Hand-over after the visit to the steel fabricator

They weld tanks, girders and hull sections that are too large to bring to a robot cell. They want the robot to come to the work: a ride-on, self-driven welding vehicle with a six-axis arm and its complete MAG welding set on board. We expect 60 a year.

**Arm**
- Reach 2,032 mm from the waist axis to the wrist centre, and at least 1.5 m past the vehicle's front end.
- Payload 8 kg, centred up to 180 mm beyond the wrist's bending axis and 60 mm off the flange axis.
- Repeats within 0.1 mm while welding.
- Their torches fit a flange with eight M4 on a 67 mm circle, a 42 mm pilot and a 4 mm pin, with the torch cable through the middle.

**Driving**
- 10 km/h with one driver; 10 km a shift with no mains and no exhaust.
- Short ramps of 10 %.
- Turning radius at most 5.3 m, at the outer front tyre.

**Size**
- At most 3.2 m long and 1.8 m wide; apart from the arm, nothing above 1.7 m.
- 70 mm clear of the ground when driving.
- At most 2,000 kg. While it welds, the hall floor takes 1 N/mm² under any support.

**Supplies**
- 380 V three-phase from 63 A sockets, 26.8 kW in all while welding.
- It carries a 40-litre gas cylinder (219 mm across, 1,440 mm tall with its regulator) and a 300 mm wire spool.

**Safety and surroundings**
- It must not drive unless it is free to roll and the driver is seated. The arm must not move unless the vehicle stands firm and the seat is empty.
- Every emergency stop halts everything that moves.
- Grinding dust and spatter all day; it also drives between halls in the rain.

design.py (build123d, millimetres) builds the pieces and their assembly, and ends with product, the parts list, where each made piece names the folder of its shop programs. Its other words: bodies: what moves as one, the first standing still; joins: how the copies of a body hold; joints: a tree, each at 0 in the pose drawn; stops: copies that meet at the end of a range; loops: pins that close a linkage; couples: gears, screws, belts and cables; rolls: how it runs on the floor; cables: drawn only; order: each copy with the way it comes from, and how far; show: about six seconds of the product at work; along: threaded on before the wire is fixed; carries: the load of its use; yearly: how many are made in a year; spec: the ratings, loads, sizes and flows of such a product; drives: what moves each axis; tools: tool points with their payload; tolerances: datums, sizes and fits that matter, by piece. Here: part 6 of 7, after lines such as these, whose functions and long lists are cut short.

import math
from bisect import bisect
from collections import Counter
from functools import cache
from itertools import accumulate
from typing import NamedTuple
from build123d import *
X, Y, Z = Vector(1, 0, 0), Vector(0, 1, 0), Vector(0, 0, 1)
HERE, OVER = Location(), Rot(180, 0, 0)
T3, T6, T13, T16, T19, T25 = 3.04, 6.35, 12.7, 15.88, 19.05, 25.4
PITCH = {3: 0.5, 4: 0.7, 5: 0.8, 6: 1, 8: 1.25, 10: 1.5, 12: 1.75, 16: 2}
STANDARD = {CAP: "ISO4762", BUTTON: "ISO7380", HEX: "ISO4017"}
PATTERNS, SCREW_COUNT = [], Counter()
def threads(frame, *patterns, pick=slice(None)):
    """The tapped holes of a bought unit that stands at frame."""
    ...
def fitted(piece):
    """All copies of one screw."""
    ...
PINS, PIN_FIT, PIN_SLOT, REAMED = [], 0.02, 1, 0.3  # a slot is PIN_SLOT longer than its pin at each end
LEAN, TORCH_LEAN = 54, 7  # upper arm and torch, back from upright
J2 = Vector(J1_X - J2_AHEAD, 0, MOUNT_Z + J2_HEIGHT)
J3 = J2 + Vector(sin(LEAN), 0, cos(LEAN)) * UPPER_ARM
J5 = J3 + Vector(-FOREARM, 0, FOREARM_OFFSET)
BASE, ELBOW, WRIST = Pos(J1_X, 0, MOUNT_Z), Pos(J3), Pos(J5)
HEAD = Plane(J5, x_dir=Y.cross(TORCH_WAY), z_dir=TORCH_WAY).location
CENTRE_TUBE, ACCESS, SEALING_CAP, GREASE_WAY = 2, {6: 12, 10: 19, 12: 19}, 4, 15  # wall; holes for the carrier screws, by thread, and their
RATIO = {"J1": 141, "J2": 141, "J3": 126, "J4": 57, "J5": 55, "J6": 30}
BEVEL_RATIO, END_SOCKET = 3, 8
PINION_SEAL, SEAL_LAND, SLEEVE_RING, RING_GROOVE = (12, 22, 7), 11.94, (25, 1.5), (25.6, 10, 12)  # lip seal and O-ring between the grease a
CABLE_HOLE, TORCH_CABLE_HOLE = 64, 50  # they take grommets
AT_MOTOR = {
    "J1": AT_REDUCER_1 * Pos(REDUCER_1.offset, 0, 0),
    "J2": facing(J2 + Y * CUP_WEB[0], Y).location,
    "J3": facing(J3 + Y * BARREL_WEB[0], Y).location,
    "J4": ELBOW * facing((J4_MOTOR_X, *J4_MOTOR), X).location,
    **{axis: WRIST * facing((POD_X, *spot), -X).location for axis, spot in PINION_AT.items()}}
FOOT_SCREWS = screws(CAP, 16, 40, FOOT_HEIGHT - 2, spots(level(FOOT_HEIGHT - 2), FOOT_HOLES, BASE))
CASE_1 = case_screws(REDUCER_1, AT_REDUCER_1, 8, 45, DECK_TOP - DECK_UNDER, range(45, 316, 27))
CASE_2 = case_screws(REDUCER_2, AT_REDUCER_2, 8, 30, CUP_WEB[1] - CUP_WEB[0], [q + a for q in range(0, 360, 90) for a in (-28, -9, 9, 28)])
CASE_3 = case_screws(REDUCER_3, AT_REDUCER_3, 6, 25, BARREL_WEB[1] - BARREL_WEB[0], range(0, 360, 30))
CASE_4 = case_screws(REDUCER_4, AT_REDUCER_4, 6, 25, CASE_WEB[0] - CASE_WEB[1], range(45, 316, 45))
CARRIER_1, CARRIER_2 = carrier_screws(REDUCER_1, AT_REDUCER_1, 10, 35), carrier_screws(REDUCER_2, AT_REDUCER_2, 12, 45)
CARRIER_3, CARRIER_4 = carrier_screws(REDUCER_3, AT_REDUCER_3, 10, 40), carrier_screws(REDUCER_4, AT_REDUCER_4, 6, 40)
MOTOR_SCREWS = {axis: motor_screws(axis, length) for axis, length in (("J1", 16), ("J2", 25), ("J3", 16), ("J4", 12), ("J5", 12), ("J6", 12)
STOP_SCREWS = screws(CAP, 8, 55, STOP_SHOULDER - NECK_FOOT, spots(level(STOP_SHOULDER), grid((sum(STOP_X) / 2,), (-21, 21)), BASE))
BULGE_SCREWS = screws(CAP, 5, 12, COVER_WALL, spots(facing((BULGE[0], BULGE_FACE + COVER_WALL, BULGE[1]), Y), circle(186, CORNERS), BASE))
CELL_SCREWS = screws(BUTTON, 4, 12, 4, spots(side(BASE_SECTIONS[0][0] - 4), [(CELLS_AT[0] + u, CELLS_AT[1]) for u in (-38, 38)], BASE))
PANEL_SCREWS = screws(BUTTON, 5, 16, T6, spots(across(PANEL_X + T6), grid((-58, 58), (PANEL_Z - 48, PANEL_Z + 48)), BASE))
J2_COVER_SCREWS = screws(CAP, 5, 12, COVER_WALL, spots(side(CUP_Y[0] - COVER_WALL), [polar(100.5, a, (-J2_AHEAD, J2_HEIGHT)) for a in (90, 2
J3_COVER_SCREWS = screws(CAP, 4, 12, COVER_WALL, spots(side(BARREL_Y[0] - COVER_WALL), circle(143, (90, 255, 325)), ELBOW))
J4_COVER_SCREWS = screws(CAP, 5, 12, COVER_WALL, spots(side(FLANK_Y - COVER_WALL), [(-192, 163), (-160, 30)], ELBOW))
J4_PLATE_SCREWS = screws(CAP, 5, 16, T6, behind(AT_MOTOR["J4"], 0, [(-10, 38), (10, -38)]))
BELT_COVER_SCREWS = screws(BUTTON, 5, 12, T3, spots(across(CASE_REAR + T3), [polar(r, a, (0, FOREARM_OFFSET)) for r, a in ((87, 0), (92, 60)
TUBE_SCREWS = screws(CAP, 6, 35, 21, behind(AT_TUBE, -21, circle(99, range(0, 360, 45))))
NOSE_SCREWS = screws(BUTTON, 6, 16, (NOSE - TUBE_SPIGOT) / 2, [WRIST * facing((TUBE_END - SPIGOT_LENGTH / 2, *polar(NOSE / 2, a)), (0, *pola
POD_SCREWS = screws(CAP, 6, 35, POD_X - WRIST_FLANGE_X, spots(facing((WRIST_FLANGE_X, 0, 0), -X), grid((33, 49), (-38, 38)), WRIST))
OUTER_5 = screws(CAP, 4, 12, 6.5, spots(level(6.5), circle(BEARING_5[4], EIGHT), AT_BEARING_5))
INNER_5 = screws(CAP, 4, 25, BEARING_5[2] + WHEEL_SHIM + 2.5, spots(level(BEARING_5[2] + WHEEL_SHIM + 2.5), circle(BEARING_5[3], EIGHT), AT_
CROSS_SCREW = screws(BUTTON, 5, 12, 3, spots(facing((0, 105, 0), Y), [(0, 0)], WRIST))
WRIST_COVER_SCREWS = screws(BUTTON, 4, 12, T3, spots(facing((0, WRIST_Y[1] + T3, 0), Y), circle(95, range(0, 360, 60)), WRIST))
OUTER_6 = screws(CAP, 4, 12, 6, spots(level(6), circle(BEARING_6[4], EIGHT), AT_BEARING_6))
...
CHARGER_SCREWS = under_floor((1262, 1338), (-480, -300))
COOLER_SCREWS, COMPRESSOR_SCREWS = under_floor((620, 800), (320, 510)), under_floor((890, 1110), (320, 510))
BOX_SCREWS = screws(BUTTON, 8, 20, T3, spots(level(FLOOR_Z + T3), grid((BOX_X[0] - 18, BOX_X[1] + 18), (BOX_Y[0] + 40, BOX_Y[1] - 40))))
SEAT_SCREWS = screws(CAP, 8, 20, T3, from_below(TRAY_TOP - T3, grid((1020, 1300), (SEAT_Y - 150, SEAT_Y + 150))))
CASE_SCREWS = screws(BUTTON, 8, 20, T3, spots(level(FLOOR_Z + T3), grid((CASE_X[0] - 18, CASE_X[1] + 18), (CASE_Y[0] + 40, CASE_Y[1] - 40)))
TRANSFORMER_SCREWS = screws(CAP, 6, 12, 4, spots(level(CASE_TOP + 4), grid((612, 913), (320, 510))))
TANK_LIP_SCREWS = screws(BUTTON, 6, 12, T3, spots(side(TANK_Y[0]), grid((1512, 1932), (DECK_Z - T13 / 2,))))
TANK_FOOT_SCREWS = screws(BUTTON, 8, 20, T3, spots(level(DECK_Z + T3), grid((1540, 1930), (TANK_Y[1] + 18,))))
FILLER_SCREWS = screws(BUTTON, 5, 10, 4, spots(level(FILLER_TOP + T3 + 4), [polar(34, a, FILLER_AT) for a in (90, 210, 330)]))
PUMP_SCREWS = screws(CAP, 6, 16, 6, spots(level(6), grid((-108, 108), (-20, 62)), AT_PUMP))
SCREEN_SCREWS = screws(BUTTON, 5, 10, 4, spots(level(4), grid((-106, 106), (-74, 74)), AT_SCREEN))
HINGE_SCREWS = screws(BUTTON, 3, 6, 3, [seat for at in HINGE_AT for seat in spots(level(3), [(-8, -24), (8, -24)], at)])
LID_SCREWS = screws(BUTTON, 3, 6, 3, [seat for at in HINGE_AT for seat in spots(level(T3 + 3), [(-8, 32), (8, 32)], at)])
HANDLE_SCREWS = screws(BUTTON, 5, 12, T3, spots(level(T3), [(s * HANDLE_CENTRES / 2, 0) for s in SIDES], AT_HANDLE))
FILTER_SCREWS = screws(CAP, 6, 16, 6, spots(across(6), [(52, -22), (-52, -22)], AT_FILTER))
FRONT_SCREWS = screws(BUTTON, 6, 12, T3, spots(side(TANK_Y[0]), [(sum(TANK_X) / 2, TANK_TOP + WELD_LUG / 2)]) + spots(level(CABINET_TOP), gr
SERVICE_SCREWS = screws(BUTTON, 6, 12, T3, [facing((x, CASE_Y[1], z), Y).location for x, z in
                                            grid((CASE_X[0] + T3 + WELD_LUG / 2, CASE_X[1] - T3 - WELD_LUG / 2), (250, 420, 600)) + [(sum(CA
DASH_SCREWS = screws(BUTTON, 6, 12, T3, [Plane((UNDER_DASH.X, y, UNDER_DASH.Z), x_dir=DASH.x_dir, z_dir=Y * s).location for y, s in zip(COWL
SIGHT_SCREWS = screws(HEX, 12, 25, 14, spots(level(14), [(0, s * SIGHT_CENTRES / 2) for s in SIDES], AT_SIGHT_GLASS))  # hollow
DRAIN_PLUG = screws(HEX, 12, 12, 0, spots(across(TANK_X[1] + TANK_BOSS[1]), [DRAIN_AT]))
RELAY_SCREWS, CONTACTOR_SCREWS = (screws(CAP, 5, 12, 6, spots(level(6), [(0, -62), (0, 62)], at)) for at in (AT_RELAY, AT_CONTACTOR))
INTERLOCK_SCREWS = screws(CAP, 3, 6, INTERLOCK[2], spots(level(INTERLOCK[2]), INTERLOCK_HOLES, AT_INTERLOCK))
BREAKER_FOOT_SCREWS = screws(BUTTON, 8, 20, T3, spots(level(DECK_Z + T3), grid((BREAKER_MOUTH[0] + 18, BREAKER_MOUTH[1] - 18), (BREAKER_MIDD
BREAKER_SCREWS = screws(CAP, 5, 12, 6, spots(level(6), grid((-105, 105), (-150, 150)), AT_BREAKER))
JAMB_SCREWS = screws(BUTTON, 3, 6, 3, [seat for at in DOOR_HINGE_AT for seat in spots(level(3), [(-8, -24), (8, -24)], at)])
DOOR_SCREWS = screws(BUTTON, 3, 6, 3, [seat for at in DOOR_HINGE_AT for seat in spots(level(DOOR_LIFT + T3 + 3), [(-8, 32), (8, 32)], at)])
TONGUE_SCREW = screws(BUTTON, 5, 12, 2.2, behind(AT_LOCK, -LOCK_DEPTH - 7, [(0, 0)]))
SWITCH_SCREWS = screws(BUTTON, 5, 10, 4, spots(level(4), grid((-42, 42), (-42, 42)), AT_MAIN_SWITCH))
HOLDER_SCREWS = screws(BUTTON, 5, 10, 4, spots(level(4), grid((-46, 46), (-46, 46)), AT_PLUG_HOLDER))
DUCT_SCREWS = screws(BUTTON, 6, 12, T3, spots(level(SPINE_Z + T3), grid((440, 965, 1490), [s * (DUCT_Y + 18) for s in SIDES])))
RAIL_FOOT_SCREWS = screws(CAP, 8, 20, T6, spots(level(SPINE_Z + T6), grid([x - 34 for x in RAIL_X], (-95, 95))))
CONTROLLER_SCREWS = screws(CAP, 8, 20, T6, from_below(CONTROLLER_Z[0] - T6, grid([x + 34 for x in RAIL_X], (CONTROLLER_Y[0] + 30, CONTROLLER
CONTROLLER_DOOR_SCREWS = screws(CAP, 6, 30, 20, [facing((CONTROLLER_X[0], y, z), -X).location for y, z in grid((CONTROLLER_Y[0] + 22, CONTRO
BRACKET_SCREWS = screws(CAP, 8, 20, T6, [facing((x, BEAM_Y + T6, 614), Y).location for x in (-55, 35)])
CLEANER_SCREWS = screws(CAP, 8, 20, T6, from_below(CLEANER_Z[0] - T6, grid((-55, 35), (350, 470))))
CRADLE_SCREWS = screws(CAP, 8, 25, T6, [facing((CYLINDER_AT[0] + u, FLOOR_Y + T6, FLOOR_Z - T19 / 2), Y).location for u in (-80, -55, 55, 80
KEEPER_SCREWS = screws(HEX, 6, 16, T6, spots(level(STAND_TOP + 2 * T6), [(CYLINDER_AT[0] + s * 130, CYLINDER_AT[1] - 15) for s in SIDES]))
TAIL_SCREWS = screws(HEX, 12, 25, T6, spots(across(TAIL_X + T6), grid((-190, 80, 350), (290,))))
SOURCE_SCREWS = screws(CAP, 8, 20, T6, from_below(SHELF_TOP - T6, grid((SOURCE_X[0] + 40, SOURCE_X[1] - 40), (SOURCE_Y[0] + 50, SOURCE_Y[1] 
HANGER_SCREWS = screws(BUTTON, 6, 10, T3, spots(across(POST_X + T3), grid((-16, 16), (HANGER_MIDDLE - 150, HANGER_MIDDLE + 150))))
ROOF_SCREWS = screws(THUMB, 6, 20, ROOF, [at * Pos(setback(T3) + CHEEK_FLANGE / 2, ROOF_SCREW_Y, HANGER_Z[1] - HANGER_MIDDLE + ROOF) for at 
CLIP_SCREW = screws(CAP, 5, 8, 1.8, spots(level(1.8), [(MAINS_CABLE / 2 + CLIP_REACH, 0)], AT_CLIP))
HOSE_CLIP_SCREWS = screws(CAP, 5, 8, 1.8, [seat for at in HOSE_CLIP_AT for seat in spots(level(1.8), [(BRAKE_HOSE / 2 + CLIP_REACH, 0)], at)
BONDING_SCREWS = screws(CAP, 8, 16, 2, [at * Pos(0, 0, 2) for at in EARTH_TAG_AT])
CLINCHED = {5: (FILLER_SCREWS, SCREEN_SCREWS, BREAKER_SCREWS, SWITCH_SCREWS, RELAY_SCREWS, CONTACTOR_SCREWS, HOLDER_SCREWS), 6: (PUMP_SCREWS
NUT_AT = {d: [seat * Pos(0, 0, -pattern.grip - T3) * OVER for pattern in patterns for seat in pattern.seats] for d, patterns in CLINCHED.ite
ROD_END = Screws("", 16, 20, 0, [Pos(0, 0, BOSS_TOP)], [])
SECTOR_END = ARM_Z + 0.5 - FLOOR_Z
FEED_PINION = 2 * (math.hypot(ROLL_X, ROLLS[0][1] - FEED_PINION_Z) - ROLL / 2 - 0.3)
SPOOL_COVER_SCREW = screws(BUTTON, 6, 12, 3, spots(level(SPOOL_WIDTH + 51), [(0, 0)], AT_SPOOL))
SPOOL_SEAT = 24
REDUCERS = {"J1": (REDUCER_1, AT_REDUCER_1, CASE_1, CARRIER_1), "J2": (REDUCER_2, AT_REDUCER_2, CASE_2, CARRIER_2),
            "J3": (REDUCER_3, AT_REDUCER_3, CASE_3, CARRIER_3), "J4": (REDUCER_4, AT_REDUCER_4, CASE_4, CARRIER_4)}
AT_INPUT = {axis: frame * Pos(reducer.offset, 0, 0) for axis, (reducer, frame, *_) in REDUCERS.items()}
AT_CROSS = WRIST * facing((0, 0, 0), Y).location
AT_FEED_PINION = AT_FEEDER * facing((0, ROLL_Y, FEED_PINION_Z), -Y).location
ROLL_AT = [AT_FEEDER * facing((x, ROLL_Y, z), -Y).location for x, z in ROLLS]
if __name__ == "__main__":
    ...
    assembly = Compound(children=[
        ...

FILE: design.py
        *fitted("Cap screw M8x45"),  # Cap screw M8x45
        *fitted("Cap screw M8x55"),  # Cap screw M8x55
        *fitted("Cap screw M10x20"),  # Cap screw M10x20
        *fitted("Cap screw M10x30"),  # Cap screw M10x30
        *fitted("Cap screw M10x35"),  # Cap screw M10x35
        *fitted("Cap screw M10x40"),  # Cap screw M10x40
        *fitted("Cap screw M12x30"),  # Cap screw M12x30
        *fitted("Cap screw M12x35"),  # Cap screw M12x35
        *fitted("Cap screw M12x45"),  # Cap screw M12x45
        *fitted("Cap screw M16x40"),  # Cap screw M16x40
        *fitted("Hexagon bolt M6x16"),  # Hexagon bolt M6x16
        *fitted("Hexagon bolt M8x16"),  # Hexagon bolt M8x16
        *fitted("Hexagon bolt M12x12"),  # Hexagon bolt M12x12
        *fitted("Hexagon bolt M12x25"),  # Hexagon bolt M12x25
        *fitted("Hexagon bolt M12x40"),  # Hexagon bolt M12x40
        *fitted("Thumb screw M6x20"),  # Thumb screw M6x20
    ])


# ================================================================ The product

YELLOW, GREY, BLACK = "#f0d21e paint", "#6b767a paint", "#1a1b1d paint"
S235, S355, A356 = "mild steel S235", "structural steel S355", "aluminium A356"


def made(material, finish, names):
    return {name: {"folder": name.lower().replace(" ", "_"), "material": material, "finish": finish} for name in names.split(", ")}


def unit(bought, *parts):
    """The parts of one bought unit: (name, finish, grams, threads)."""
    return {name: {"bought": bought, "finish": finish, "grams": grams, **({"threads": rest[0]} if rest else {})} for name, finish, grams, *rest in parts}


def thread(male, d, pitch, z0, z1):
    return [{"male": male, "d": d, "pitch": pitch, "from": [0, 0, z0], "to": [0, 0, z1]}]


def motor(axis, bought, grams):
    """Case and winding, rotor, brake and encoder, with their shares of the mass."""
    return unit(bought, (f"{axis} stator", BLACK, round(0.55 * grams)), (f"{axis} rotor", "steel", round(0.25 * grams)), (f"{axis} brake", BLACK, round(0.15 * grams)), (f"{axis} encoder", "red plastic", round(0.05 * grams)))


def reducer(axis, kind, grams, gear):
    _, frame, case, _ = REDUCERS[axis]
    return unit(f"sealed, grease-filled {kind} reducer {RATIO[axis]}:1 with angular contact main bearings and lip seals, {axis}", (f"{axis} reducer case", "blackened steel", round(0.45 * grams), threads(frame, case, GREASE[axis], *[MOTOR_SCREWS[axis]] * (axis == "J1"))),
                (f"{axis} reducer output", "blackened steel", round(0.55 * grams) - gear), (f"{axis} input gear", "steel", gear))


FIRST_FOUR, PANEL_THREAD = slice(4), thread(True, 22, 1.5, 0, -14)
PIECES = {
    **made(S355, GREY, "Beam side, Beam top, Beam belly, Beam front, Pedestal seat, Pedestal, Battery shelf, Floor, Floor rib, Wheel house, Left deck, Right deck, Bulkhead, Jack post, Toe board, Rear stay, Hanger post"),
    **made(S355, BLACK, "Earth lug, Front stay, Front axle, Axle tower, Kingpin lug, Knuckle, Hub carrier, Steering arm, Track rod, Drag link, Pitman arm, Jack boss, Jack collar, Jack foot, Waist stop"),
    **made("steel C45", "steel", "Kingpin, Cross spacer, Outer cross spacer, Pinion sleeve, Pinion spacer"),
    **made("steel DC01", "steel", "J5 wheel shim, Bevel wheel shim"),
    **made("steel DC01", "zinc steel", "Pedestal shim"),
    **made(S355, YELLOW, "Tail shelf"),
    **made(S235, BLACK, "Skirt rail, Skirt strip, Belt cover, Wrist cover, Connector panel, Motor plate, Controller rail"),
    **made(S235, YELLOW, "Cylinder stand, Cylinder yoke, Cylinder keeper, Cylinder cradle, Mudguard, Mudguard lip, Mudguard saddle, Pedestal cover, Nose panel, Cowl side, Cowl front, Dash, Hump, Hump side, Side board, Sill strip, "
           "Seat box, Seat box side, Seat riser, Seat tray, Tank bottom, Tank top, Tank outer side, Tank inner side, Filler neck, Filler side, Cabinet front, Cabinet side, Filter wall, Cabinet back, Screen lid, Breaker cabinet, "
           "Breaker floor, Breaker roof, Breaker sill, Breaker door, Earth boss, Tank boss, Weld lug, Cooler case, Cooler case side, Service panel, Cleaner bracket, Guard rail, Hanger cheek, Hanger rung, Feeder shelf, Shelf stiffener, Spool arm"),
    **made(S235, "zinc steel", "Cowl tie"),
    **made(S235, "#1f7d76 paint", "Cable duct"),
    **made("rubber", "black rubber", "Skirt"),
    **made("PP", "white plastic", "Rain cover"),
    **made("FR4", "green plastic", "Interlock board"),
    **made("ductile iron", BLACK, "Base"),
    **made("ductile iron", YELLOW, "Turret"),
    **made(A356, YELLOW, "Upper arm, Elbow housing, Forearm nose"),
    **made(A356, BLACK, "Wrist housing, Wrist head"),
    **made("aluminium 6061-T6", BLACK, "Forearm root"),
    **made("aluminium 6061-T6", YELLOW, "Forearm tube"),
    **made("steel C45", "blackened steel", "Tool flange"),
    **made("PC-ABS", "#f0d21e plastic", "Shoulder cover, Elbow cover"),
    **made("PC-ABS", "black plastic", "Roll motor cover, Base cover"),
    **motor("J1", "AC servo motor 1 kW, 80 mm flange, with 24 V brake 4 N m and absolute encoder, J1", 3800),
    **motor("J2", "AC servo motor 2.5 kW, 130 mm flange, with 24 V brake 15 N m and absolute encoder", 11500),
    **motor("J3", "AC servo motor 1 kW, 80 mm flange, with 24 V brake 4 N m and absolute encoder, J3", 3800),
    **motor("J4", "AC servo motor 400 W, 60 mm flange, with 24 V brake 1.5 N m and absolute encoder", 1600),
    **motor("J5", "AC servo motor 150 W, 40 mm flange, with 24 V brake 0.6 N m and absolute encoder, J5", 750),
    **motor("J6", "AC servo motor 150 W, 40 mm flange, with 24 V brake 0.6 N m and absolute encoder, J6", 750),
    **motor("Traction", "AC traction motor 48 V 4 kW with parking brake 50 N m and encoder", 30000),
    **reducer("J1", "hollow cycloidal", 14600, 90), **reducer("J2", "cycloidal", 9300, 190), **reducer("J3", "cycloidal", 3800, 160), **reducer("J4", "hollow cycloidal", 4600, 130),
    **unit("matched hypoid reducer set 55:1, carburised", ("J5 hypoid wheel", "steel", 170), ("J5 pinion", "steel", 125)),
    **unit("matched hypoid reducer set 10:1, carburised", ("J6 hypoid wheel", "steel", 280), ("J6 pinion", "steel", 125)),
    **unit("matched spiral bevel reducer set 3:1, carburised", ("Cross shaft", "steel", 95, threads(AT_CROSS, CROSS_SCREW)), ("Bevel wheel", "steel", 520, threads(HEAD, INNER_6))),
    **unit("sealed bolted crossed roller bearing 38 x 86 x 11", ("J5 bearing outer ring", "steel", 230), ("J5 bearing inner ring", "steel", 135)),
    **unit("sealed bolted crossed roller bearing 42 x 98 x 12", ("J6 bearing outer ring", "steel", 320), ("J6 bearing inner ring", "steel", 210)),
    **unit("angular contact ball bearing 7001 A, 12 x 28 x 8, ground for preload in pairs", ("Pinion bearing inner ring", "steel", 8), ("Pinion bearing outer ring", "steel", 13)),
    **unit("shim ring DIN 988 20 x 28, chosen from 0.3 to 0.7 thick", ("Pinion shim", "steel", 1.2)),
    **unit("shim ring DIN 988 26 x 32, chosen from 0.1 to 1 thick", ("Cross shim", "steel", 1.1)),
    **unit("precision shim ring 15 x 21, chosen from 0.2 to 0.8 thick in steps of 0.02", ("Backlash shim", "steel", 0.7)),
    "Pinion seal": {"bought": "rotary shaft seal 12 x 22 x 7, type A, FKM", "finish": "black rubber", "material": "rubber FKM", "grams": 4},
    "Sleeve O-ring": {"bought": "ORING {}x{}".format(*SLEEVE_RING), "material": "rubber NBR"},
    **{name: {"bought": f"bore sealing cap {size} x {SEALING_CAP}, NBR on steel", "finish": "black rubber", "material": "rubber NBR", "grams": grams}
       for name, size, grams in (("Sealing cap", ACCESS[10], 2), ("Small sealing cap", ACCESS[6], 1))},
    **{pins.piece: {"bought": f"ISO2338 {pins.d}x{pins.length}"} for pins in PINS},
    **unit("angular contact ball bearing 7002 A, 15 x 32 x 9, ground for preload in pairs", ("Cross bearing inner ring", "steel", 12), ("Cross bearing outer ring", "steel", 18)),
    **unit("timing pulley 24 teeth, 5M, for 9 mm belt, two flanges, keyed bore 14", ("Pulley", "aluminium", 35)),
    **unit("timing pulley 24 teeth, 5M, for 9 mm belt, no flanges, keyed bore 14", ("Plain pulley", "aluminium", 30)),
    "Belt": {"bought": "timing belt 315-5M-9", "finish": "black rubber", "material": "rubber", "grams": 12},
    **{f"{axis} seal": {"bought": f"rotary shaft seal {size}, NBR", "finish": "black rubber", "material": "rubber NBR", "grams": grams}
       for axis, size, grams in (("J1", "206 x 226 x 8", 70), ("J4", "130 x 150 x 10", 55), ("J5", "56 x 66 x 6", 10), ("J6", "45 x 52 x 4", 5))},
    **unit("heavy-duty modular connector 10B, 3 poles of 40 A, 8 of 16 A, 17 of 10 A and earth, keyed, with hood", ("Robot plug", "#9aa0a3 paint", 450)),
    **unit("heavy-duty connector 10B, 42 poles of 10 A and earth, keyed, with hood", ("Encoder plug", "#9aa0a3 paint", 450)),
    **unit("holder with four C cells, 6 V, for the encoders", ("Cell box", "black plastic", 380)),
    **unit("hollow shock sensor for a robot torch, with a 24 V break contact", ("Shock sensor", BLACK, 1500, thread(False, 30, 1.5, 200, 182))),
    **unit("water-cooled robot welding torch 500 A, 22 degree neck", ("Torch body", YELLOW, 750, thread(True, 30, 1.5, 200, 184)), ("Torch neck", "black rubber", 300), ("Nozzle", "nickel", 150)),
    **unit("four-roll wire feeder with gas valve, 24 V 80 W gearbox motor and encoder", ("Feeder case", BLACK, 3600, threads(AT_FEEDER, FEEDER_SCREWS)), ("Feeder lid", "#17347f paint", 450),
           ("Feed plate", "aluminium", 900), ("Feed rotor", "steel", 240), ("Feed roll", "steel", 170), ("Pressure roll", "steel", 170)),
    **unit("spool hub for D300 spools, with friction brake", ("Spool spindle", "steel", 900, threads(AT_SPOOL, SPINDLE_SCREWS, SPOOL_COVER_SCREW)), ("Spool hub", "black plastic", 260, thread(True, 50, 2, SPOOL_SEAT + SPOOL_WIDTH - 2, SPOOL_WIDTH + 34))),
    **unit("nut M50x2 for a spool hub", ("Spool nut", "aluminium", 70, thread(False, 50, 2, SPOOL_SEAT + SPOOL_WIDTH, SPOOL_WIDTH + 34))),
    **unit("D300 spool with 15 kg of 1.2 mm wire", ("Wire spool", "black plastic", 15700)),
    **unit("dust cover for D300 spools", ("Spool cover", "clear", 700)),
    **unit("quick coupling for a wire conduit", ("Wire inlet", "#d9731a plastic", 90, threads(AT_GUIDE, GUIDE_SCREWS))),
    **unit("tyre 145/70 R12, 8 ply, on a steel rim 4 x 100", ("Rim", "#0c0c0d paint", 5500), ("Tyre", "black rubber", 5500)),
    **unit("stub axle with taper roller hub and drum brake, 4 x 100", ("Hub spindle", BLACK, 3500, threads(WHEEL_AT[0, -1], HUB_SCREWS, pick=FIRST_FOUR)), ("Front hub", BLACK, 6000, threads(WHEEL_AT[0, -1], WHEEL_BOLTS, pick=FIRST_FOUR))),
    **unit(f"rear axle with differential gearbox {AXLE_RATIO}:1 and drum brakes", ("Axle housing", BLACK, 30000, threads(AT_AXLE, TRACTION_SCREWS)), ("Axle input gear", "steel", 1500),
           ("Left half shaft", BLACK, 13000, threads(WHEEL_AT[0, -1], WHEEL_BOLTS, pick=FIRST_FOUR)), ("Right half shaft", BLACK, 9000, threads(WHEEL_AT[0, -1], WHEEL_BOLTS, pick=FIRST_FOUR))),
    **unit(f"planetary steering gearbox {STEERING_RATIO}:1 with cardan joint and column, output serrated to DIN 5481 30 x 34", ("Steering box", BLACK, 6000, threads(AT_GEARBOX, GEARBOX_SCREWS)),
           ("Sector shaft", "steel", 1550, thread(True, *SECTOR_STUB[:2], SECTOR_END, SECTOR_END - SECTOR_STUB[2])), ("Steering shaft", "steel", 1400, threads(AT_COLUMN, HANDWHEEL_SCREW))),
    **unit("large washer ISO7093 M20, 60 x 4", ("Pitman washer", "zinc steel", 78)),
    "Pitman nut": {"bought": "ISO10511 M20x1.5"},
    **unit("steering wheel 340 with spinner knob", ("Steering wheel", "black plastic", 1500)),
    **unit("flanged composite bush 20 x 23 x 21.5, flange 30", ("Kingpin bush", "bronze", 20)),
    **unit("large washer ISO7093 M10, 30 x 2.5", ("Kingpin washer", "zinc steel", 12)),
    **{name: {"bought": f"open grommet for a {hole} mm hole in 3 mm sheet", "finish": "black rubber", "material": "rubber", "grams": grams} for name, hole, grams in (("Grommet", CABLE_HOLE, 12), ("Torch cable grommet", TORCH_CABLE_HOLE, 9))},
    **{f"Gland {size}": {"bought": f"cable gland {size}x1.5, IP68, for cables of {bore - 8 + 2 * (d < 30)} to {bore} mm", "finish": "black plastic", "grams": d * d // 25, "threads": thread(True, d, 1.5, 0, -11)} for size, (d, _, bore) in GLANDS.items()},
    **{f"Gland nut {size}": {"bought": f"lock nut {size}x1.5 for a cable gland", "finish": "black plastic", "grams": d // 5, "threads": thread(False, d, 1.5, 0, 6)} for size, (d, *_) in GLANDS.items()},
    "Door gasket": {"bought": "self-adhesive EPDM foam strip 12 x 3, 2010 long", "finish": "black rubber", "material": "foam", "grams": 12},
    **unit("friction hinge 32 mm, 0.5 N m, for a door on a gasket", ("Door hinge foot", BLACK, 35), ("Door hinge leaf", BLACK, 35)),
    **unit("quarter-turn cabinet lock M22 with key and detent", ("Door lock", BLACK, 35, thread(True, 22, 1.5, 0, -LOCK_DEPTH)), ("Lock core", "zinc steel", 20, threads(AT_LOCK, TONGUE_SCREW))),
    **unit("cranked tongue 40 for a cabinet lock", ("Lock tongue", "zinc steel", 35)),
    **unit("main switch 400 V 63 A, three poles, flange mount, IP65, with padlockable handle", ("Main switch", "red plastic", 400)),
    **unit("panel holder for a 63 A mains plug, with sprung lid and a 24 V switch that the plug closes", ("Plug holder", "red plastic", 450)),
    **unit("safety relay 24 V, two channels with cross-fault detection and monitored reset, four make contacts of 6 A, on its rail", ("Safety relay", "#f0d21e plastic", 380)),
    **unit("DC contactor 48 V 100 A, 24 V coil, with mirror contact", ("Pump contactor", "black plastic", 450)),
    **unit("oil level gauge, 127 between its M12 bolts", ("Sight glass", "aluminium", 150)),
    **unit("pressure gauge 63 mm, 160 bar, panel mount", ("Pressure gauge", "stainless steel", 200, PANEL_THREAD)),
    **{f"{place} edging": {"bought": f"edge protection strip for 3 mm sheet, {length} long", "finish": "black rubber", "material": "rubber", "grams": length // 20} for place, length in (("Seat box", 432), ("Cabinet", 338), ("Lid", 312))},
    **{f"Clinch nut M{d}": {"bought": f"CLINCH M{d}"} for d in CLINCHED},
    **unit(f"rubber-lined cable clamp for a {MAINS_CABLE} mm cable, one M5 screw", ("Cable clip", "zinc steel", 10)),
    **unit(f"rubber-lined clamp for a {BRAKE_HOSE} mm hose, one M5 screw", ("Hose clip", "zinc steel", 4)),
    **unit("bulkhead elbow union for a brake line, M12x1.5", ("Hose union", "zinc steel", 60, thread(True, 12, 1.5, 5, T19 + 14))),
    "Union nut": {"bought": "ISO4035 M12x1.5"},
    **unit("bare ring terminal 16 mm2, M8", ("Earth tag", "tin", 4.5)),
    **unit("shoulder screw 12 x 20, M10, ISO 7379, 12.9", ("Link pin", "blackened steel", 40, thread(True, 10, 1.5, 0, -16))),
    **unit("rod end 12 with male thread M12 and two spacers", ("Rod end", "zinc steel", 110, [{"male": True, "d": LINK_PIN, "pitch": PITCH[LINK_PIN], "from": [24, 0, 0], "to": [ROD_SHANK, 0, 0]}])),
    "Lock nut": {"bought": "ISO4035 M12"},
    **unit(f"hydraulic jack cylinder 50/30 x 150, 160 bar, with return spring, hose-burst valve, top limit switch and pressure switch at {JACK_SWITCH_BAR} bar", ("Jack barrel", BLACK, 7000), ("Jack rod", "chrome", 1900, thread(True, 16, 2, BOSS_TOP, BOSS_TOP - ROD_END.length))),
    **unit("hydraulic power unit 48 V 1.2 kW, with check valve, relief valve at 100 bar, four two-way load-holding solenoid valves and a throttled lowering valve to the tank, each 24 V 12 W and shut without current",
           ("Hydraulic unit", BLACK, 14400)),
    **unit("return line oil filter", ("Oil filter", "#c0201e paint", 1200)),
    **unit("filler breather cap", ("Filler cap", "chrome", 200)),
    **unit("lithium iron phosphate battery 48 V 70 Ah with protection, thermistor, master switch and outlets fused at 200, 40 and 30 A", ("Battery", BLACK, 35000)),
    **unit("traction controller 48 V 350 A with enable input and main contactor, 24 V coil", ("Traction controller", "aluminium", 4500, threads(HERE, DRIVER_SCREWS))),
    **unit("charger 48 V 25 A with DC converter 24 V 15 A", ("Charger", "aluminium", 4000, threads(HERE, CHARGER_SCREWS))),
    **unit("brake pedal with master cylinder and switch", ("Brake pedal", BLACK, 1800, threads(PEDAL_AT[0], PEDAL_SCREWS, pick=slice(0, 4, 2)))),
    **unit("accelerator pedal with Hall sensor", ("Accelerator", BLACK, 900, threads(PEDAL_AT[0], PEDAL_SCREWS, pick=slice(0, 4, 2)))),
    **unit("emergency stop button 22 mm, two channels", ("Emergency stop", "red plastic", 70, PANEL_THREAD)),
    **unit("key selector switch 22 mm", ("Dash switch", "black plastic", 60, PANEL_THREAD)),
    **unit("selector switch 22 mm", ("Lamp switch", "black plastic", 50, PANEL_THREAD)),
    **unit("push button 22 mm, one make contact", ("Start button", "green plastic", 45, PANEL_THREAD)),
    **unit("LED beacon 24 V 3 W, 22 mm mount", ("Beacon", "red plastic", 120, PANEL_THREAD)),
    **unit("panel nut M22x1.5", ("Panel nut", "black plastic", 4, thread(False, 22, 1.5, -T3, -T3 - 6))),
    **unit("LED work lamp 48 V (10 to 80 V) 18 W", ("Lamp housing", BLACK, 650), ("Lamp lens", "clear", 40)),
    **unit("high-backed driver's seat with recliner and seat switch, one make and one break contact", ("Seat", "#3a3638 plastic", 17000, threads(AT_SEAT, SEAT_SCREWS))),
    **unit("teach pendant with enabling switch and emergency stop", ("Pendant", "#2b2f38 plastic", 1000), ("Pendant stop button", "red plastic", 30)),
    **unit("touch screen 7 inch, 24 V 10 W, with logic controller", ("Screen frame", "stainless steel", 900), ("Screen glass", "#1d2733 plastic", 100)),
    **unit(f"bow handle, {HANDLE_CENTRES} between its M5 threads", ("Lid handle", "stainless steel", 100, threads(AT_HANDLE, HANDLE_SCREWS))),
    **unit("torque hinge 32 mm, 1.5 N m", ("Hinge foot", BLACK, 35), ("Hinge leaf", BLACK, 35)),
    **unit("male-female hexagon standoff M3 x 10 + 6", ("Standoff", "brass", 2, thread(True, 3, 0.5, -STANDOFF, -STANDOFF - 6) + thread(False, 3, 0.5, 0, -7))),
    **unit("mounting plate with 63 A main breaker, branch breakers of 50 and 16 A, earth leakage relay, contactor and earth bar", ("Breaker panel", "#c9cccb plastic", 6000)),
    **unit("robot controller 220 V 2 kW with six-axis amplifier, brake outputs, and stop board with switched 24 V outputs", ("Controller", BLACK, 35000, threads(HERE, CONTROLLER_SCREWS, CONTROLLER_DOOR_SCREWS)), ("Controller door", "#e4e4df paint", 5000),
           ("Controller stop button", "red plastic", 30)),
    **unit("transformer 380 V to 220 V, 5 kVA, with a breaker on each outlet and a contactor, 24 V coil, for two of them", ("Transformer", "#c4c8c9 paint", 60000)),
    **unit("torch water cooler 220 V 120 W with flow switch", ("Water cooler", BLACK, 22000, threads(HERE, COOLER_SCREWS))),
    **unit("oil-free air compressor 220 V 550 W with receivers", ("Compressor", BLACK, 18000, threads(HERE, COMPRESSOR_SCREWS))),
    **unit("pneumatic torch cleaning station with wire cutter and a 24 V inlet valve that shuts off and vents its air without current", ("Torch cleaner", YELLOW, 11000, threads(HERE, CLEANER_SCREWS))),
    **unit("gas cylinder 40 l with two guard rings, valve, regulator and flow meter", ("Gas cylinder", "#5c6660 paint", 58000), ("Cylinder ring", "black rubber", 110), ("Regulator", "steel", 2000)),
    **unit("pulsed MAG welding source 500 A, 380 V 24 kW", ("Welding source", BLACK, 54000, threads(HERE, SOURCE_SCREWS)), ("Source panel", "#c5d0dc plastic", 500)),

    **{p.piece: {"bought": f"{STANDARD[p.piece.split(' M')[0]]} M{p.d}x{p.length}"} for p in PATTERNS if p is not ROOF_SCREWS},
    **unit("flat knurled thumb screw DIN 653, M6 x 20", (ROOF_SCREWS.piece, "stainless steel", 21, thread(True, ROOF_SCREWS.d, PITCH[ROOF_SCREWS.d], 0, -ROOF_SCREWS.length))),
}


def named(text):
    """Copies from a list such as "Floor, Floor rib 1-3, Knuckle 2"."""
    out = []
    for item in text.split(", "):
        name, _, span = item.rpartition(" ")
        first, _, last = span.partition("-")
        out += [f"{name}-{k}" for k in range(int(first), int(last or first) + 1)] if first.isdigit() else [f"{item}-1"]
    return out


def screwed(*patterns):
    return [name for pattern in patterns for name in pattern.names]


def share(pattern, k, parts):
    """The k-th of so many equal parts of a pattern, from 1."""
    part = slice((k - 1) * len(pattern.seats) // parts, k * len(pattern.seats) // parts)
    return pattern._replace(seats=pattern.seats[part], names=pattern.names[part])


def xyz(vector):
    return [round(v, 3) + 0 for v in Vector(vector)]


def axis_of(frame):
    return frame.z_axis.direction


motor_case = lambda axis: f"{axis} stator, {axis} brake, {axis} encoder"
WHEELS, JACKS, ROLL_NAMES = ("front left wheel", "front right wheel", "rear left wheel", "rear right wheel"), ("front left jack", "front right jack", "rear left jack", "rear right jack"), [f"{kind} roll {k}" for k in (1, 2) for kind in ("feed", "pressure")]
CAPS = {"J1": "Sealing cap 1-8", "J2": "Sealing cap 9-16", "J3": "Sealing cap 17-24", "J4": "Small sealing cap 1-8"}
BODIES = {
    "frame": named("Floor"),
    **{f"{hand} knuckle": named(f"Knuckle {k}, Hub carrier {k}, Steering arm {k}, Hub spindle {k}, Kingpin bush {2 * k - 1}-{2 * k}, Link pin {k}" + ", Link pin 3" * (k == 1)) + screwed(share(HUB_SCREWS, k, 2))
       for k, hand in ((1, "left"), (2, "right"))},
    "track rod": named("Track rod, Rod end 1-2, Lock nut 1-2"),
    "drag link": named("Drag link, Rod end 3-4, Lock nut 3-4"),
    "pitman": named("Pitman arm, Sector shaft, Pitman washer, Pitman nut, Link pin 4"),
    "steering": named("Steering shaft, Steering wheel") + screwed(HANDWHEEL_SCREW),
    **{wheel: named(f"Rim {k}, Tyre {k}, {hub}") + screwed(share(WHEEL_BOLTS, k, 4)) for k, (wheel, hub) in enumerate(zip(WHEELS, ("Front hub 1", "Front hub 2", "Left half shaft", "Right half shaft")), 1)},
    "traction rotor": named("Traction rotor, Axle input gear"),
    **{jack: named(f"Jack rod {k}, Jack boss {k}, Jack collar {k}, Jack foot {k}") for k, jack in enumerate(JACKS, 1)},
    "lid": named("Screen lid, Lid edging, Lid handle, Hinge leaf 1-2") + screwed(LID_SCREWS, HANDLE_SCREWS),
    "breaker door": named("Breaker door, Door gasket, Door hinge leaf 1-2, Door lock, Panel nut 5, Earth boss 3, Earth tag 3") + screwed(DOOR_SCREWS, share(BONDING_SCREWS, 3, 3)),
    "door lock": named("Lock core, Lock tongue") + screwed(TONGUE_SCREW),
    "turret": named(f"Turret, J1 reducer output, J2 reducer case, {motor_case('J2')}, Shoulder cover, Spool arm, Wire inlet, Spool spindle, Spool cover, {CAPS['J2']}")
    + screwed(OUTPUT_PINS["J1"], GREASE["J2"], CARRIER_1, CASE_2, MOTOR_SCREWS["J2"], J2_COVER_SCREWS, SPOOL_ARM_SCREWS, SPINDLE_SCREWS, GUIDE_SCREWS, SPOOL_COVER_SCREW),
    "upper arm": named("Upper arm, J2 reducer output, J3 reducer output") + screwed(CARRIER_2, CARRIER_3, OUTPUT_PINS["J2"], OUTPUT_PINS["J3"]),
    "elbow": named(f"Elbow housing, J3 reducer case, {motor_case('J3')}, J4 reducer case, {motor_case('J4')}, J4 seal, Motor plate, Belt, Elbow cover, Roll motor cover, Belt cover, Torch cable grommet, Feeder shelf, "
                   f"Shelf stiffener, Feeder case, Feed plate, {CAPS['J3']}, {CAPS['J4']}")
    + screwed(GREASE["J3"], GREASE["J4"], CASE_3, CASE_4, MOTOR_SCREWS["J3"], MOTOR_SCREWS["J4"], J4_PLATE_SCREWS, J3_COVER_SCREWS, J4_COVER_SCREWS, BELT_COVER_SCREWS, SHELF_SCREWS, STIFFENER_SCREWS, FEEDER_SCREWS),
    "forearm": named(f"Forearm root, J4 reducer output, Forearm tube, Forearm nose, Wrist housing, Wrist cover, J5 seal, J5 bearing outer ring, {motor_case('J5')}, {motor_case('J6')}, Pinion bearing outer ring 1-4, Pinion shim 1-4, Pinion sleeve 1-2, Pinion seal 1-2, Sleeve O-ring 1-2, Pinion spacer 1-2")
    + screwed(OUTPUT_PINS["J4"], NOSE_PINS, POD_PINS, WRIST_PLUGS, CARRIER_4, TUBE_SCREWS, NOSE_SCREWS, POD_SCREWS, OUTER_5, WRIST_COVER_SCREWS, MOTOR_SCREWS["J5"], MOTOR_SCREWS["J6"]),
    "wrist": named("Wrist head, J5 bearing inner ring, J5 wheel shim, J5 hypoid wheel, J6 bearing outer ring, J6 seal, Cross bearing outer ring 1-2, Outer cross spacer, Cross shim") + screwed(INNER_5, OUTER_6),
    "torch": named("Tool flange, J6 bearing inner ring, Bevel wheel shim, Bevel wheel, Shock sensor, Torch body, Torch neck, Nozzle") + screwed(INNER_6, TORCH_SCREWS, TOOL_PIN),
    **{f"{axis} rotor": named(f"{axis} rotor, {axis} input gear") for axis in ("J1", "J2", "J3")},
    "J4 rotor": named("J4 rotor, Pulley 1"),
    "J4 input": named("J4 input gear, Plain pulley"),
    "J5 rotor": named("J5 rotor, J5 pinion, Pinion bearing inner ring 1-2"),
    "J6 rotor": named("J6 rotor, J6 pinion, Pinion bearing inner ring 3-4"),
    "cross shaft": named("Cross shaft, Cross spacer, Backlash shim 1-2, J6 hypoid wheel, Cross bearing inner ring 1-2") + screwed(CROSS_SCREW),
    "spool": named("Spool hub, Wire spool, Spool nut"),
    "wire feed": named("Feed rotor"),
    "feeder lid": named("Feeder lid"),
    **{roll: named(roll.capitalize()) for roll in ROLL_NAMES},
}


def joins(kind, *groups):
    """Each group joins its first copy to all others."""
    return [[named(group)[0], other, kind] for group in groups for other in named(group)[1:]]


NUTS = {"Filler neck": "Clinch nut M5 1-3", "Cabinet front": "Clinch nut M5 4-7", "Breaker cabinet": "Clinch nut M5 8-15, Clinch nut M5 20-23", "Cabinet back": "Clinch nut M5 16-19",
        "Tank top": "Clinch nut M6 1-4", "Filter wall": "Clinch nut M6 5-6", "Cooler case": "Clinch nut M6 7-10", "Hanger cheek 1": "Clinch nut M6 11", "Hanger cheek 2": "Clinch nut M6 12"}
JOINS = joins(
    "weld",  # MAG fillets; the tank's seams are oil-tight
    "Floor, Beam side 1-2, Floor rib 1-3, Wheel house 1-2, Jack post 1-2, Toe board, Earth lug, Cylinder stand",
    "Beam side 1, Beam belly, Beam front, Beam top, Pedestal seat, Battery shelf, Left deck, Bulkhead, Front stay 1", "Beam side 2, Beam belly, Beam front, Beam top, Pedestal seat, Battery shelf, Right deck, Bulkhead, Front stay 2",
    "Wheel house 1, Left deck, Bulkhead, Rear stay 1-2", "Wheel house 2, Right deck, Bulkhead, Rear stay 3-4", "Beam front, Pedestal seat", "Beam top, Hanger post", "Cylinder stand, Cylinder yoke",
    "Front axle, Axle tower 1-2, Kingpin lug 1-4", *(f"Hub carrier {k}, Knuckle {k}, Steering arm {k}" for k in (1, 2)), *(f"Jack foot {k}, Jack boss {k}, Jack collar {k}" for k in range(1, 5)),
    *(f"Mudguard {k}, Mudguard lip {k}, Mudguard saddle {saddles}" for k, saddles in enumerate(("1", "2", "3-4", "5-6"), 1)),
    "Cowl side 2, Cowl front, Dash", "Cowl front, Hump, Hump side 1-2", "Hump, Hump side 1-2", "Seat box, Seat box side 1-2, Seat riser 1-2", "Seat tray, Seat riser 1-2",
    "Tank bottom, Tank top, Tank outer side, Tank inner side, Tank boss 1-3", "Tank top, Tank outer side, Tank inner side, Filler neck, Filler side 1-2, Cabinet side, Filter wall", "Filler neck, Filler side 1-2",
    "Cabinet back, Cabinet side, Filter wall, Tank inner side", "Tank top, Weld lug 1", "Cabinet side, Weld lug 2", "Filter wall, Weld lug 3", "Dash, Weld lug 11-12",
    "Breaker cabinet, Breaker floor, Breaker roof, Breaker sill 1-2", "Breaker floor, Breaker sill 1, Earth boss 2", "Breaker roof, Breaker sill 2", "Right deck, Earth boss 1", "Breaker door, Earth boss 3",
    "Cooler case, Cooler case side, Weld lug 4-10", "Tail shelf, Guard rail", "Hanger cheek 1, Hanger rung 1-6", "Hanger cheek 2, Hanger rung 1-6",
) + joins(
    "press",
    "Knuckle 1, Kingpin bush 1-2", "Knuckle 2, Kingpin bush 3-4", "Base, J1 seal", "Elbow housing, J4 seal",
    "Wrist housing, J5 seal", "Wrist head, J6 seal", "Pinion sleeve 1, Pinion seal 1", "Pinion sleeve 2, Pinion seal 2", "J5 pinion, Pinion bearing inner ring 1-2", "J6 pinion, Pinion bearing inner ring 3-4", *(f"{axis} reducer case, {caps}" for axis, caps in CAPS.items()),
    *(f"{sheet}, {nuts}" for sheet, nuts in NUTS.items()),
) + joins(
    "glue",  # keyed, and held along the shaft by retaining compound
    "J5 rotor, J5 pinion", "J6 rotor, J6 pinion", "Traction rotor, Axle input gear", *(f"{axis} rotor, {axis} input gear" for axis in ("J1", "J2", "J3")), "J4 rotor, Pulley 1", "J4 input gear, Plain pulley",
) + joins("glue", "Lamp housing 1, Lamp lens 1", "Lamp housing 2, Lamp lens 2", "Breaker door, Door gasket") + joins("glue", "Forearm tube, Forearm nose")  # bonded on its spigot, and pinned
JOINS += [[f"{keeper}-1", name, "press"] for keeper, pins in (("Pedestal", FOOT_PINS), ("Turret", OUTPUT_PINS["J1"]), ("Upper arm", OUTPUT_PINS["J2"]), ("Upper arm", OUTPUT_PINS["J3"]), ("Forearm root", OUTPUT_PINS["J4"]),
                                                              ("Forearm tube", NOSE_PINS), ("Forearm nose", NOSE_PINS), ("Forearm nose", POD_PINS), ("Tool flange", TOOL_PIN)) for name in pins.names]
JOINS += joins("clamp", "Screen lid, Lid edging") + joins("rests", "Pendant, Seat", "Gas cylinder, Cylinder cradle")


def hinge(name, on, at, axis=None, moves=None, **words):
    """at is a point with its axis, or a frame that turns about its z."""
    return {"name": name, "type": "hinge", "on": on, "moves": moves or name, "at": xyz(at if axis else at.position), "axis": xyz(axis or axis_of(at)), **words}


JOINTS = [
    hinge("J1", "frame", BASE, moves="turret", range=[-170, 170]),
    hinge("J2", "turret", J2, Y, "upper arm", range=[-145 - LEAN, 90 - LEAN]),
    hinge("J3", "upper arm", J3, Y, "elbow", range=[-190, 265]),
    hinge("J4", "elbow", J5, X, "forearm", range=[-190, 190]),
    hinge("J5", "forearm", J5, Y, "wrist", range=[TORCH_LEAN - 90, TORCH_LEAN + 270]),  # the bare wrist's; the shock sensor meets the housing 136 degrees from straight, so with this torch the controller stops it at 130
    hinge("J6", "wrist", HEAD, moves="torch", range=[-450, 450]),
    *[hinge(f"{axis} rotor", on, AT_MOTOR[axis]) for axis, on in zip(AT_MOTOR, ("frame", "turret", "elbow", "elbow", "forearm", "forearm"))],
    hinge("J4 input", "elbow", AT_INPUT["J4"]),
    hinge("cross shaft", "wrist", AT_CROSS),
    hinge("spool", "turret", AT_SPOOL, holds_by=named("Spool spindle, Spool hub")),
    hinge("feeder lid", "elbow", (AT_FEEDER * Pos(0, FEEDER_Y[0], FEEDER_HEIGHT)).position, X, range=[0, 180], holds_by=named("Feeder case, Feeder lid")),
    hinge("wire feed", "elbow", AT_FEED_PINION),
    *[hinge(roll, "elbow", at) for roll, at in zip(ROLL_NAMES, ROLL_AT)],
    hinge("steering", "frame", AT_COLUMN, range=[end * STEERING_RATIO for end in LOCK], holds_by="hand"),
    hinge("pitman", "frame", AT_GEARBOX),
    hinge("left knuckle", "frame", KNUCKLE_AT[-1]),
    hinge("right knuckle", "frame", KNUCKLE_AT[1]),
    hinge("drag link", "pitman", LINK_PINS[3]),
    hinge("track rod", "left knuckle", LINK_PINS[0]),
    *[hinge(wheel, on, at.position, -Y) for wheel, on, at in zip(WHEELS, ("left knuckle", "right knuckle", "frame", "frame"), WHEEL_AT.values())],
    hinge("traction rotor", "frame", AT_TRACTION),
    *[{**hinge(jack, "frame", at * Pos(0, 0, JACK_Z[0]), range=ends), "type": "slide"} for jack, at, ends in zip(JACKS, JACK_AT, JACK_RANGE)],
    hinge("lid", "frame", (HINGE_AT[0] * Pos(0, 0, HINGE_HEIGHT)).position, X, range=[0, 180], holds_by=named("Hinge foot, Hinge leaf")),
    hinge("breaker door", "frame", (DOOR_HINGE_AT[0] * Pos(0, 0, HINGE_HEIGHT)).position, -Z, range=[0, DOOR_OPEN], after={"door lock": 90}, holds_by=named("Door hinge foot, Door hinge leaf")),
    hinge("door lock", "breaker door", AT_LOCK, holds_by=named("Door lock, Lock core")),
]


def geared(follows, drive, ratio, between):
    return {"follows": follows, "drive": drive, "ratio": round(ratio, 4), "between": named(between), "unit": True}


COUPLES = [
    *[geared(f"{axis} rotor", axis, RATIO[axis], f"{axis} input gear, {axis} reducer output") for axis in ("J1", "J2", "J3")],
    geared("J4 input", "J4", RATIO["J4"], "J4 input gear, J4 reducer output"),
    {"follows": "J4 rotor", "drive": "J4 input", "between": named("Pulley, Plain pulley"), "belt": "Belt-1"},
    geared("J5 rotor", "J5", RATIO["J5"], "J5 pinion, J5 hypoid wheel"),
    geared("cross shaft", "J6", BEVEL_RATIO, "Cross shaft, Bevel wheel"),
    geared("J6 rotor", "cross shaft", RATIO["J6"] / BEVEL_RATIO, "J6 pinion, J6 hypoid wheel"),
    *[geared(f"feed roll {k}", "wire feed", -FEED_PINION / ROLL, f"Feed roll {k}, Feed rotor") for k in (1, 2)],
    *[geared(f"pressure roll {k}", f"feed roll {k}", -1, f"Pressure roll {k}, Feed roll {k}") for k in (1, 2)],
    geared("pitman", "steering", 1 / STEERING_RATIO, "Sector shaft, Steering shaft"),
    geared("traction rotor", WHEELS[2], AXLE_RATIO, "Axle input gear, Left half shaft"),
    geared(WHEELS[3], WHEELS[2], 1, "Right half shaft, Left half shaft"),  # a differential: the wheels turn alike only when it runs straight
]

DRIVES = [
    *[{"joint": axis, "by": named(f"{axis} stator, {axis} rotor"), "rated": rated, "peak": peak, "speed": speed, "brake": True, **({"with": "J5"} if axis == "J6" else {})}
      for axis, rated, peak, speed in (("J1", 380, 1100, 210), ("J2", 950, 1950, 210), ("J3", 340, 610, 220), ("J4", 58, 170, 430), ("J5", 16.9, 50, 450), ("J6", 10.5, 30, 720))],  # J5: 0.477 N m less 0.01 for the lip seal, x 55 x 0.66, the efficiency of so steep a hypoid
    {"joint": WHEELS[2], "by": named("Traction stator, Traction rotor"), "rated": 264, "peak": 800, "speed": 784, "brake": True},
    *[{"joint": jack, "by": named(f"Jack barrel {k}, Jack rod {k}"), "rated": 15000, "peak": 19600, "speed": 25, "brake": True} for k, jack in enumerate(JACKS, 1)],  # oil pushes, a spring returns, and the brake is a closed valve
    {"joint": "wire feed", "by": named("Feeder case, Feed rotor"), "rated": 2.2, "peak": 5, "speed": 1400},
]


# ---------------------------------------------------------------- Order of assembly

def put(text, way=Z, travel=80, **words):
    """text names copies, or with @ a group."""
    return [{"put": [text] if text[0] == "@" else named(text), "from": xyz(way), "travel": travel, **words}]


def moved(text, *path):
    return [{"put": [text] if text[0] == "@" else named(text), "path": [xyz(move) for move in path]}]


def drive(*patterns, deep=0):
    """Screws and dowels go in along their axes, like ones together; deep: how far down a hole they sit."""
    steps = {}
    for k, pattern in enumerate(patterns):
        for seat, name in zip(pattern.seats, pattern.names):
            steps.setdefault((k, *xyz(axis_of(seat))), {"put": [], "from": xyz(axis_of(seat)), "travel": pattern.length + 2 + deep})["put"].append(name)
    return list(steps.values())


def fed(pattern, travel, away):
    """Screws that come to their holes from the side."""
    return [{"put": pattern.names, "path": [xyz(axis_of(pattern.seats[0]) * travel), xyz(away)]}]


def group(name, *steps):
    return [{"group": name, "steps": [step for part in steps for step in part]}]


def servo(axis, frame, travel=60):
    return put(f"{motor_case(axis)}, {axis} rotor", -axis_of(frame), travel)


def gears(axis):
    """The reducer goes over its dowel and is screwed on through its back plate, whose holes are then capped."""
    back = -axis_of(REDUCERS[axis][1])
    return drive(OUTPUT_PINS[axis]) + put(f"{axis} reducer case, {axis} reducer output, {axis} input gear", back) + drive(REDUCERS[axis][3]) + put(CAPS[axis], back, 20)


def with_nuts(sheet, away, way=Z, travel=80):
    """A sheet that gets its clinch nuts before it is coated or welded; they come to their holes from away."""
    steps = {}
    for name in named(NUTS[sheet]):
        d, k = map(int, name.removeprefix("Clinch nut M").split("-"))
        out = xyz(axis_of(NUT_AT[d][k - 1]) * 8)
        steps.setdefault(tuple(out), {"put": [], "path": [out, xyz(away)]})["put"].append(name)
    return group(sheet.lower(), put(sheet), steps.values()) + put(f"@{sheet.lower()}", way, travel)


def rod_end(k):
    """A rod end gets its lock nut, and is screwed into its bar."""
    shank = ROD_END_AT[k - 1].x_axis.direction
    return group(f"rod end {k}", put(f"Rod end {k}"), put(f"Lock nut {k}", shank, 30)), put(f"@rod end {k}", -shank, 30)


OUT = {1: -Y, 2: Y}
CHASSIS = [
    put("Floor"), put("Floor rib 1-3", -Z), put("Beam side 1"), put("Beam belly", Y), put("Beam front", Y), put("Beam side 2", Y), put("Pedestal seat"), put("Battery shelf", -Y, 430), put("Beam top"), put("Wheel house 1-2"), put("Bulkhead", X),
    put("Left deck, Right deck"), put("Earth boss 1"), put("Jack post 1-2", -X), put("Toe board"), put("Earth lug", -Z), *(put(f"Front stay {k}, Rear stay {2 * k - 1}-{2 * k}", OUT[k]) for k in OUT),
    put("Hanger post"), put("Cylinder stand"), put("Cylinder yoke"),
    put("Pedestal shim 1-4", Z, 20), put("Pedestal"), drive(PEDESTAL_BOLTS),
    put("Hose union", -Z, 50), put("Union nut", Z, 30), put("Hose clip 1-3", -Z, 20), drive(HOSE_CLIP_SCREWS),
    *(group(f"knuckle {k}", put(f"Knuckle {k}"), put(f"Hub carrier {k}", OUT[k]), put(f"Steering arm {k}", -Z), put(f"Kingpin bush {2 * k - 1}", Z, 30), put(f"Kingpin bush {2 * k}", -Z, 30),
            put(f"Hub spindle {k}, Front hub {k}", OUT[k]), drive(share(HUB_SCREWS, k, 2))) for k in OUT),
    group("front axle", put("Front axle"), put("Axle tower 1-2, Kingpin lug 1, Kingpin lug 3"), put("Kingpin lug 2, Kingpin lug 4", -Z), *(put(f"@knuckle {k}", OUT[k], 200) for k in OUT),
          put("Kingpin 1-2", Z, 150), put("Kingpin washer 1-2", X, 60), drive(KINGPIN_SCREWS, PIN_LOCKS)),
    put("@front axle", -Z, 420), drive(TOWER_SCREWS),
    put("Steering box, Sector shaft, Steering shaft", Z, 120), drive(GEARBOX_SCREWS), put("Pitman arm", -Z), put("Pitman washer", -Z, 40), put("Pitman nut", -Z, 40),
    group("track rod", put("Track rod"), *rod_end(1), *rod_end(2)), put("@track rod", Z, 20), put("Link pin 1-2", Z, 30),
    group("drag link", put("Drag link"), *rod_end(3), *rod_end(4)), put("@drag link", -Z), put("Link pin 3-4", -Z, 30),
    group("rear axle", put("Axle housing, Left half shaft, Right half shaft, Axle input gear"), moved(f"{motor_case('Traction')}, Traction rotor", -Y * 48, X * 200), fed(TRACTION_SCREWS, 300, X * 300)), put("@rear axle", -Z, 260), drive(AXLE_SCREWS),
    *(group(f"jack {k}", group(f"foot {k}", put(f"Jack foot {k}"), put(f"Jack boss {k}"), put(f"Jack collar {k}")), put(f"Jack barrel {k}, Jack rod {k}"), put(f"@foot {k}", -Z, 30)) + put(f"@jack {k}", -X if k < 3 else X, 30) for k in range(1, 5)),
    drive(JACK_SCREWS),
    *(put(f"Rim {k}, Tyre {k}", axis_of(at), 200) for k, at in enumerate(WHEEL_AT.values(), 1)), drive(WHEEL_BOLTS),
]
BODYWORK = [
    put("Traction controller, Charger, Water cooler, Compressor, Brake pedal, Accelerator"),
    drive(DRIVER_SCREWS, CHARGER_SCREWS, COOLER_SCREWS, COMPRESSOR_SCREWS, PEDAL_SCREWS),
    group("cowl", put("Cowl side 2"), put("Cowl front", -Y), put("Dash", -Y), put("Weld lug 11-12", -DASH.z_dir, 20), drive(share(DASH_SCREWS, 2, 2)), put("Hump side 1-2"), put("Hump"), put("Dash switch 1-2", DASH.z_dir, 50), put("Panel nut 2-3", -DASH.z_dir, 40),
          put("Emergency stop, Lamp switch, Start button", KNEE_PANEL.z_dir, 50), put("Panel nut 1, Panel nut 7-8", -KNEE_PANEL.z_dir, 40),
          put("Cowl tie 1-5", -Y, 270), drive(COWL_IN_SCREWS._replace(seats=COWL_IN_SCREWS.seats[:5]))),
    put("@cowl", axis_of(AT_COLUMN), 420), fed(COWL_IN_SCREWS._replace(names=COWL_IN_SCREWS.names[5:]), 28, Z * 700), put("Cowl side 1", -Y), drive(COWL_OUT_SCREWS, share(DASH_SCREWS, 1, 2)),
    put("Steering wheel", axis_of(AT_COLUMN)), drive(HANDWHEEL_SCREW),
    group("seat", put("Seat box"), put("Seat box side 1", -Y), put("Seat box side 2", Y), put("Seat box edging", -Y, 20), put("Seat riser 1-2"), put("Seat tray"), put("Seat"), fed(SEAT_SCREWS, 70, -X * 500)), put("@seat", Z, 200), drive(BOX_SCREWS),
    put("Battery", -Y, 450), drive(BATTERY_SCREWS),
    *(group(f"mudguard {k}", put(f"Mudguard {k}"), put(f"Mudguard lip {k}", axis_of(at)), put(f"Mudguard saddle {saddles}")) + put(f"@mudguard {k}", axis_of(at), 200)
      for k, (at, saddles) in enumerate(zip(WHEEL_AT.values(), ("1", "2", "3-4", "5-6")), 1)), drive(SADDLE_SCREWS),
    group("tank", put("Tank bottom"), put("Tank boss 1-3", X), with_nuts("Tank top", Y * 300), put("Tank outer side", -Y), put("Tank inner side", Y), put("Filler side 1-2"), with_nuts("Filler neck", Y * 200),
          put("Cabinet side"), with_nuts("Filter wall", Y * 300), with_nuts("Cabinet back", Y * 50, Y), put("Weld lug 1-3"), put("Grommet 2", X, 20), put("Cabinet edging", -Y, 20),
          put("Filler cap"), drive(FILLER_SCREWS), put("Sight glass", X), drive(SIGHT_SCREWS, DRAIN_PLUG), moved("Hydraulic unit", Z * 60, -Y * 300), drive(PUMP_SCREWS), put("Oil filter", X), drive(FILTER_SCREWS),
          put("Standoff 1-6", -Y, 10), put("Interlock board, Safety relay, Pump contactor", -Y, 30), drive(INTERLOCK_SCREWS, RELAY_SCREWS, CONTACTOR_SCREWS), put("Pressure gauge", X, 50), put("Panel nut 6", -X, 40)),
    put("@tank"), drive(TANK_LIP_SCREWS, TANK_FOOT_SCREWS),
    group("screen panel", with_nuts("Cabinet front", X * 400), put("Screen frame, Screen glass", SLOPE.z_dir), drive(SCREEN_SCREWS)), put("@screen panel", -Y, 280), drive(FRONT_SCREWS),

    group("lid", put("Screen lid"), put("Lid edging", SLOPE.y_dir, 20), put("Lid handle", -SLOPE.z_dir, 20), drive(HANDLE_SCREWS),
          *(put(f"Hinge foot {k}, Hinge leaf {k}", SLOPE.z_dir) for k in (1, 2)), drive(LID_SCREWS)), put("@lid", SLOPE.z_dir), drive(HINGE_SCREWS),
    put("Side board 1-2", -Y), drive(BOARD_SCREWS, EARTH_SCREWS), put("Sill strip", Y), drive(SILL_SCREWS),
    put("Controller rail 1-2"), drive(RAIL_FOOT_SCREWS), put("Controller, Controller door, Controller stop button"), fed(CONTROLLER_SCREWS, 24, Y * 900), drive(CONTROLLER_DOOR_SCREWS), put("Cable duct"), drive(DUCT_SCREWS),
    group("breakers", with_nuts("Breaker cabinet", Z * 800), put("Breaker floor", -Z), put("Breaker roof"), put("Breaker sill 1-2", Y), put("Earth boss 2", Z, 30), put("Beacon", Z, 50), put("Panel nut 4", -Z, 40),
          put("Gland M40 1-2, Gland M20 1-2", -Y, 20), moved("Gland nut M40 1-2", Y * 30, -X * 60, Y * 280), put("Gland nut M20 1-2", Y, 300), put("Breaker panel", Y, 300), drive(BREAKER_SCREWS), put("Main switch", X), drive(SWITCH_SCREWS),
          put("Plug holder", X), drive(HOLDER_SCREWS)),
    put("@breakers"), fed(BREAKER_FOOT_SCREWS, 60, Y * 300), moved("Earth tag 1-2", Z * 30, Y * 200), *(fed(share(BONDING_SCREWS, k, 3), 40, Y * 200) for k in (1, 2)),
    group("door", put("Breaker door"), put("Earth boss 3", -Y), put("Door gasket", -Y), put("Earth tag 3", -Y), drive(share(BONDING_SCREWS, 3, 3)), put("Door lock, Lock core", Y), put("Panel nut 5", -Y), put("Lock tongue", -Y),
          drive(TONGUE_SCREW), *(put(f"Door hinge foot {k}, Door hinge leaf {k}", Y) for k in (1, 2)), drive(DOOR_SCREWS)), moved("@door", X * 16, Y * 80), drive(JAMB_SCREWS),
    group("cooler housing", with_nuts("Cooler case", Y * 300), put("Grommet 1", X, 20), put("Cooler case side", -Y), put("Weld lug 4-10", Y)), put("@cooler housing", Z, 400), drive(CASE_SCREWS),
    put("Service panel", Y), drive(SERVICE_SCREWS), put("Transformer"), drive(TRANSFORMER_SCREWS),
    group("tail shelf", put("Tail shelf"), put("Guard rail")), put("@tail shelf", X), fed(TAIL_SCREWS, 70, Z * 900), put("Welding source, Source panel", Z, 300), drive(SOURCE_SCREWS),
    put("Cable clip", Y, 20), drive(CLIP_SCREW), group("hanger", with_nuts("Hanger cheek 1", -X * 50), put("Hanger rung 1-6", X), with_nuts("Hanger cheek 2", X * 50, X)), put("@hanger", X), drive(HANGER_SCREWS),
    put("Rain cover"), drive(ROOF_SCREWS),
    put("Cylinder cradle", Y), drive(CRADLE_SCREWS), moved("Gas cylinder, Cylinder ring 1-2, Regulator", Z * 55, Y * 300), put("Cylinder keeper", Y, 200), drive(KEEPER_SCREWS),
    put("Nose panel", -Z), drive(NOSE_PANEL_SCREWS), put("Skirt rail", -X), drive(SKIRT_RAIL_SCREWS), put("Skirt", SKIRT.z_dir), put("Skirt strip", SKIRT.z_dir), drive(SKIRT_SCREWS),
    *(put(f"Lamp housing {k}, Lamp lens {k}") for k in OUT), drive(LAMP_SCREWS),
    *(put(f"Pedestal cover {k}", -at.y_axis.direction) for k, at in enumerate(COVER_AT, 1)), drive(PEDESTAL_SCREWS),
    group("cleaner", put("Cleaner bracket"), put("Torch cleaner"), drive(CLEANER_SCREWS)), moved("@cleaner", Y * 60, Z * 600), fed(BRACKET_SCREWS, 40, X * 400),
]
ARM = [
    group("turret", put("Turret"), put("J1 seal", -Z), gears("J1"), servo("J1", AT_MOTOR["J1"]), drive(MOTOR_SCREWS["J1"])),
    group("base", put("Base"), put("@turret", Z, 260), drive(CASE_1), drive(GREASE["J1"], deep=35), put("Waist stop"), drive(STOP_SCREWS), put("Cell box", -Y), drive(CELL_SCREWS),
          put("Connector panel", X), drive(PANEL_SCREWS), put("Robot plug, Encoder plug", X), drive(PLUG_SCREWS)),
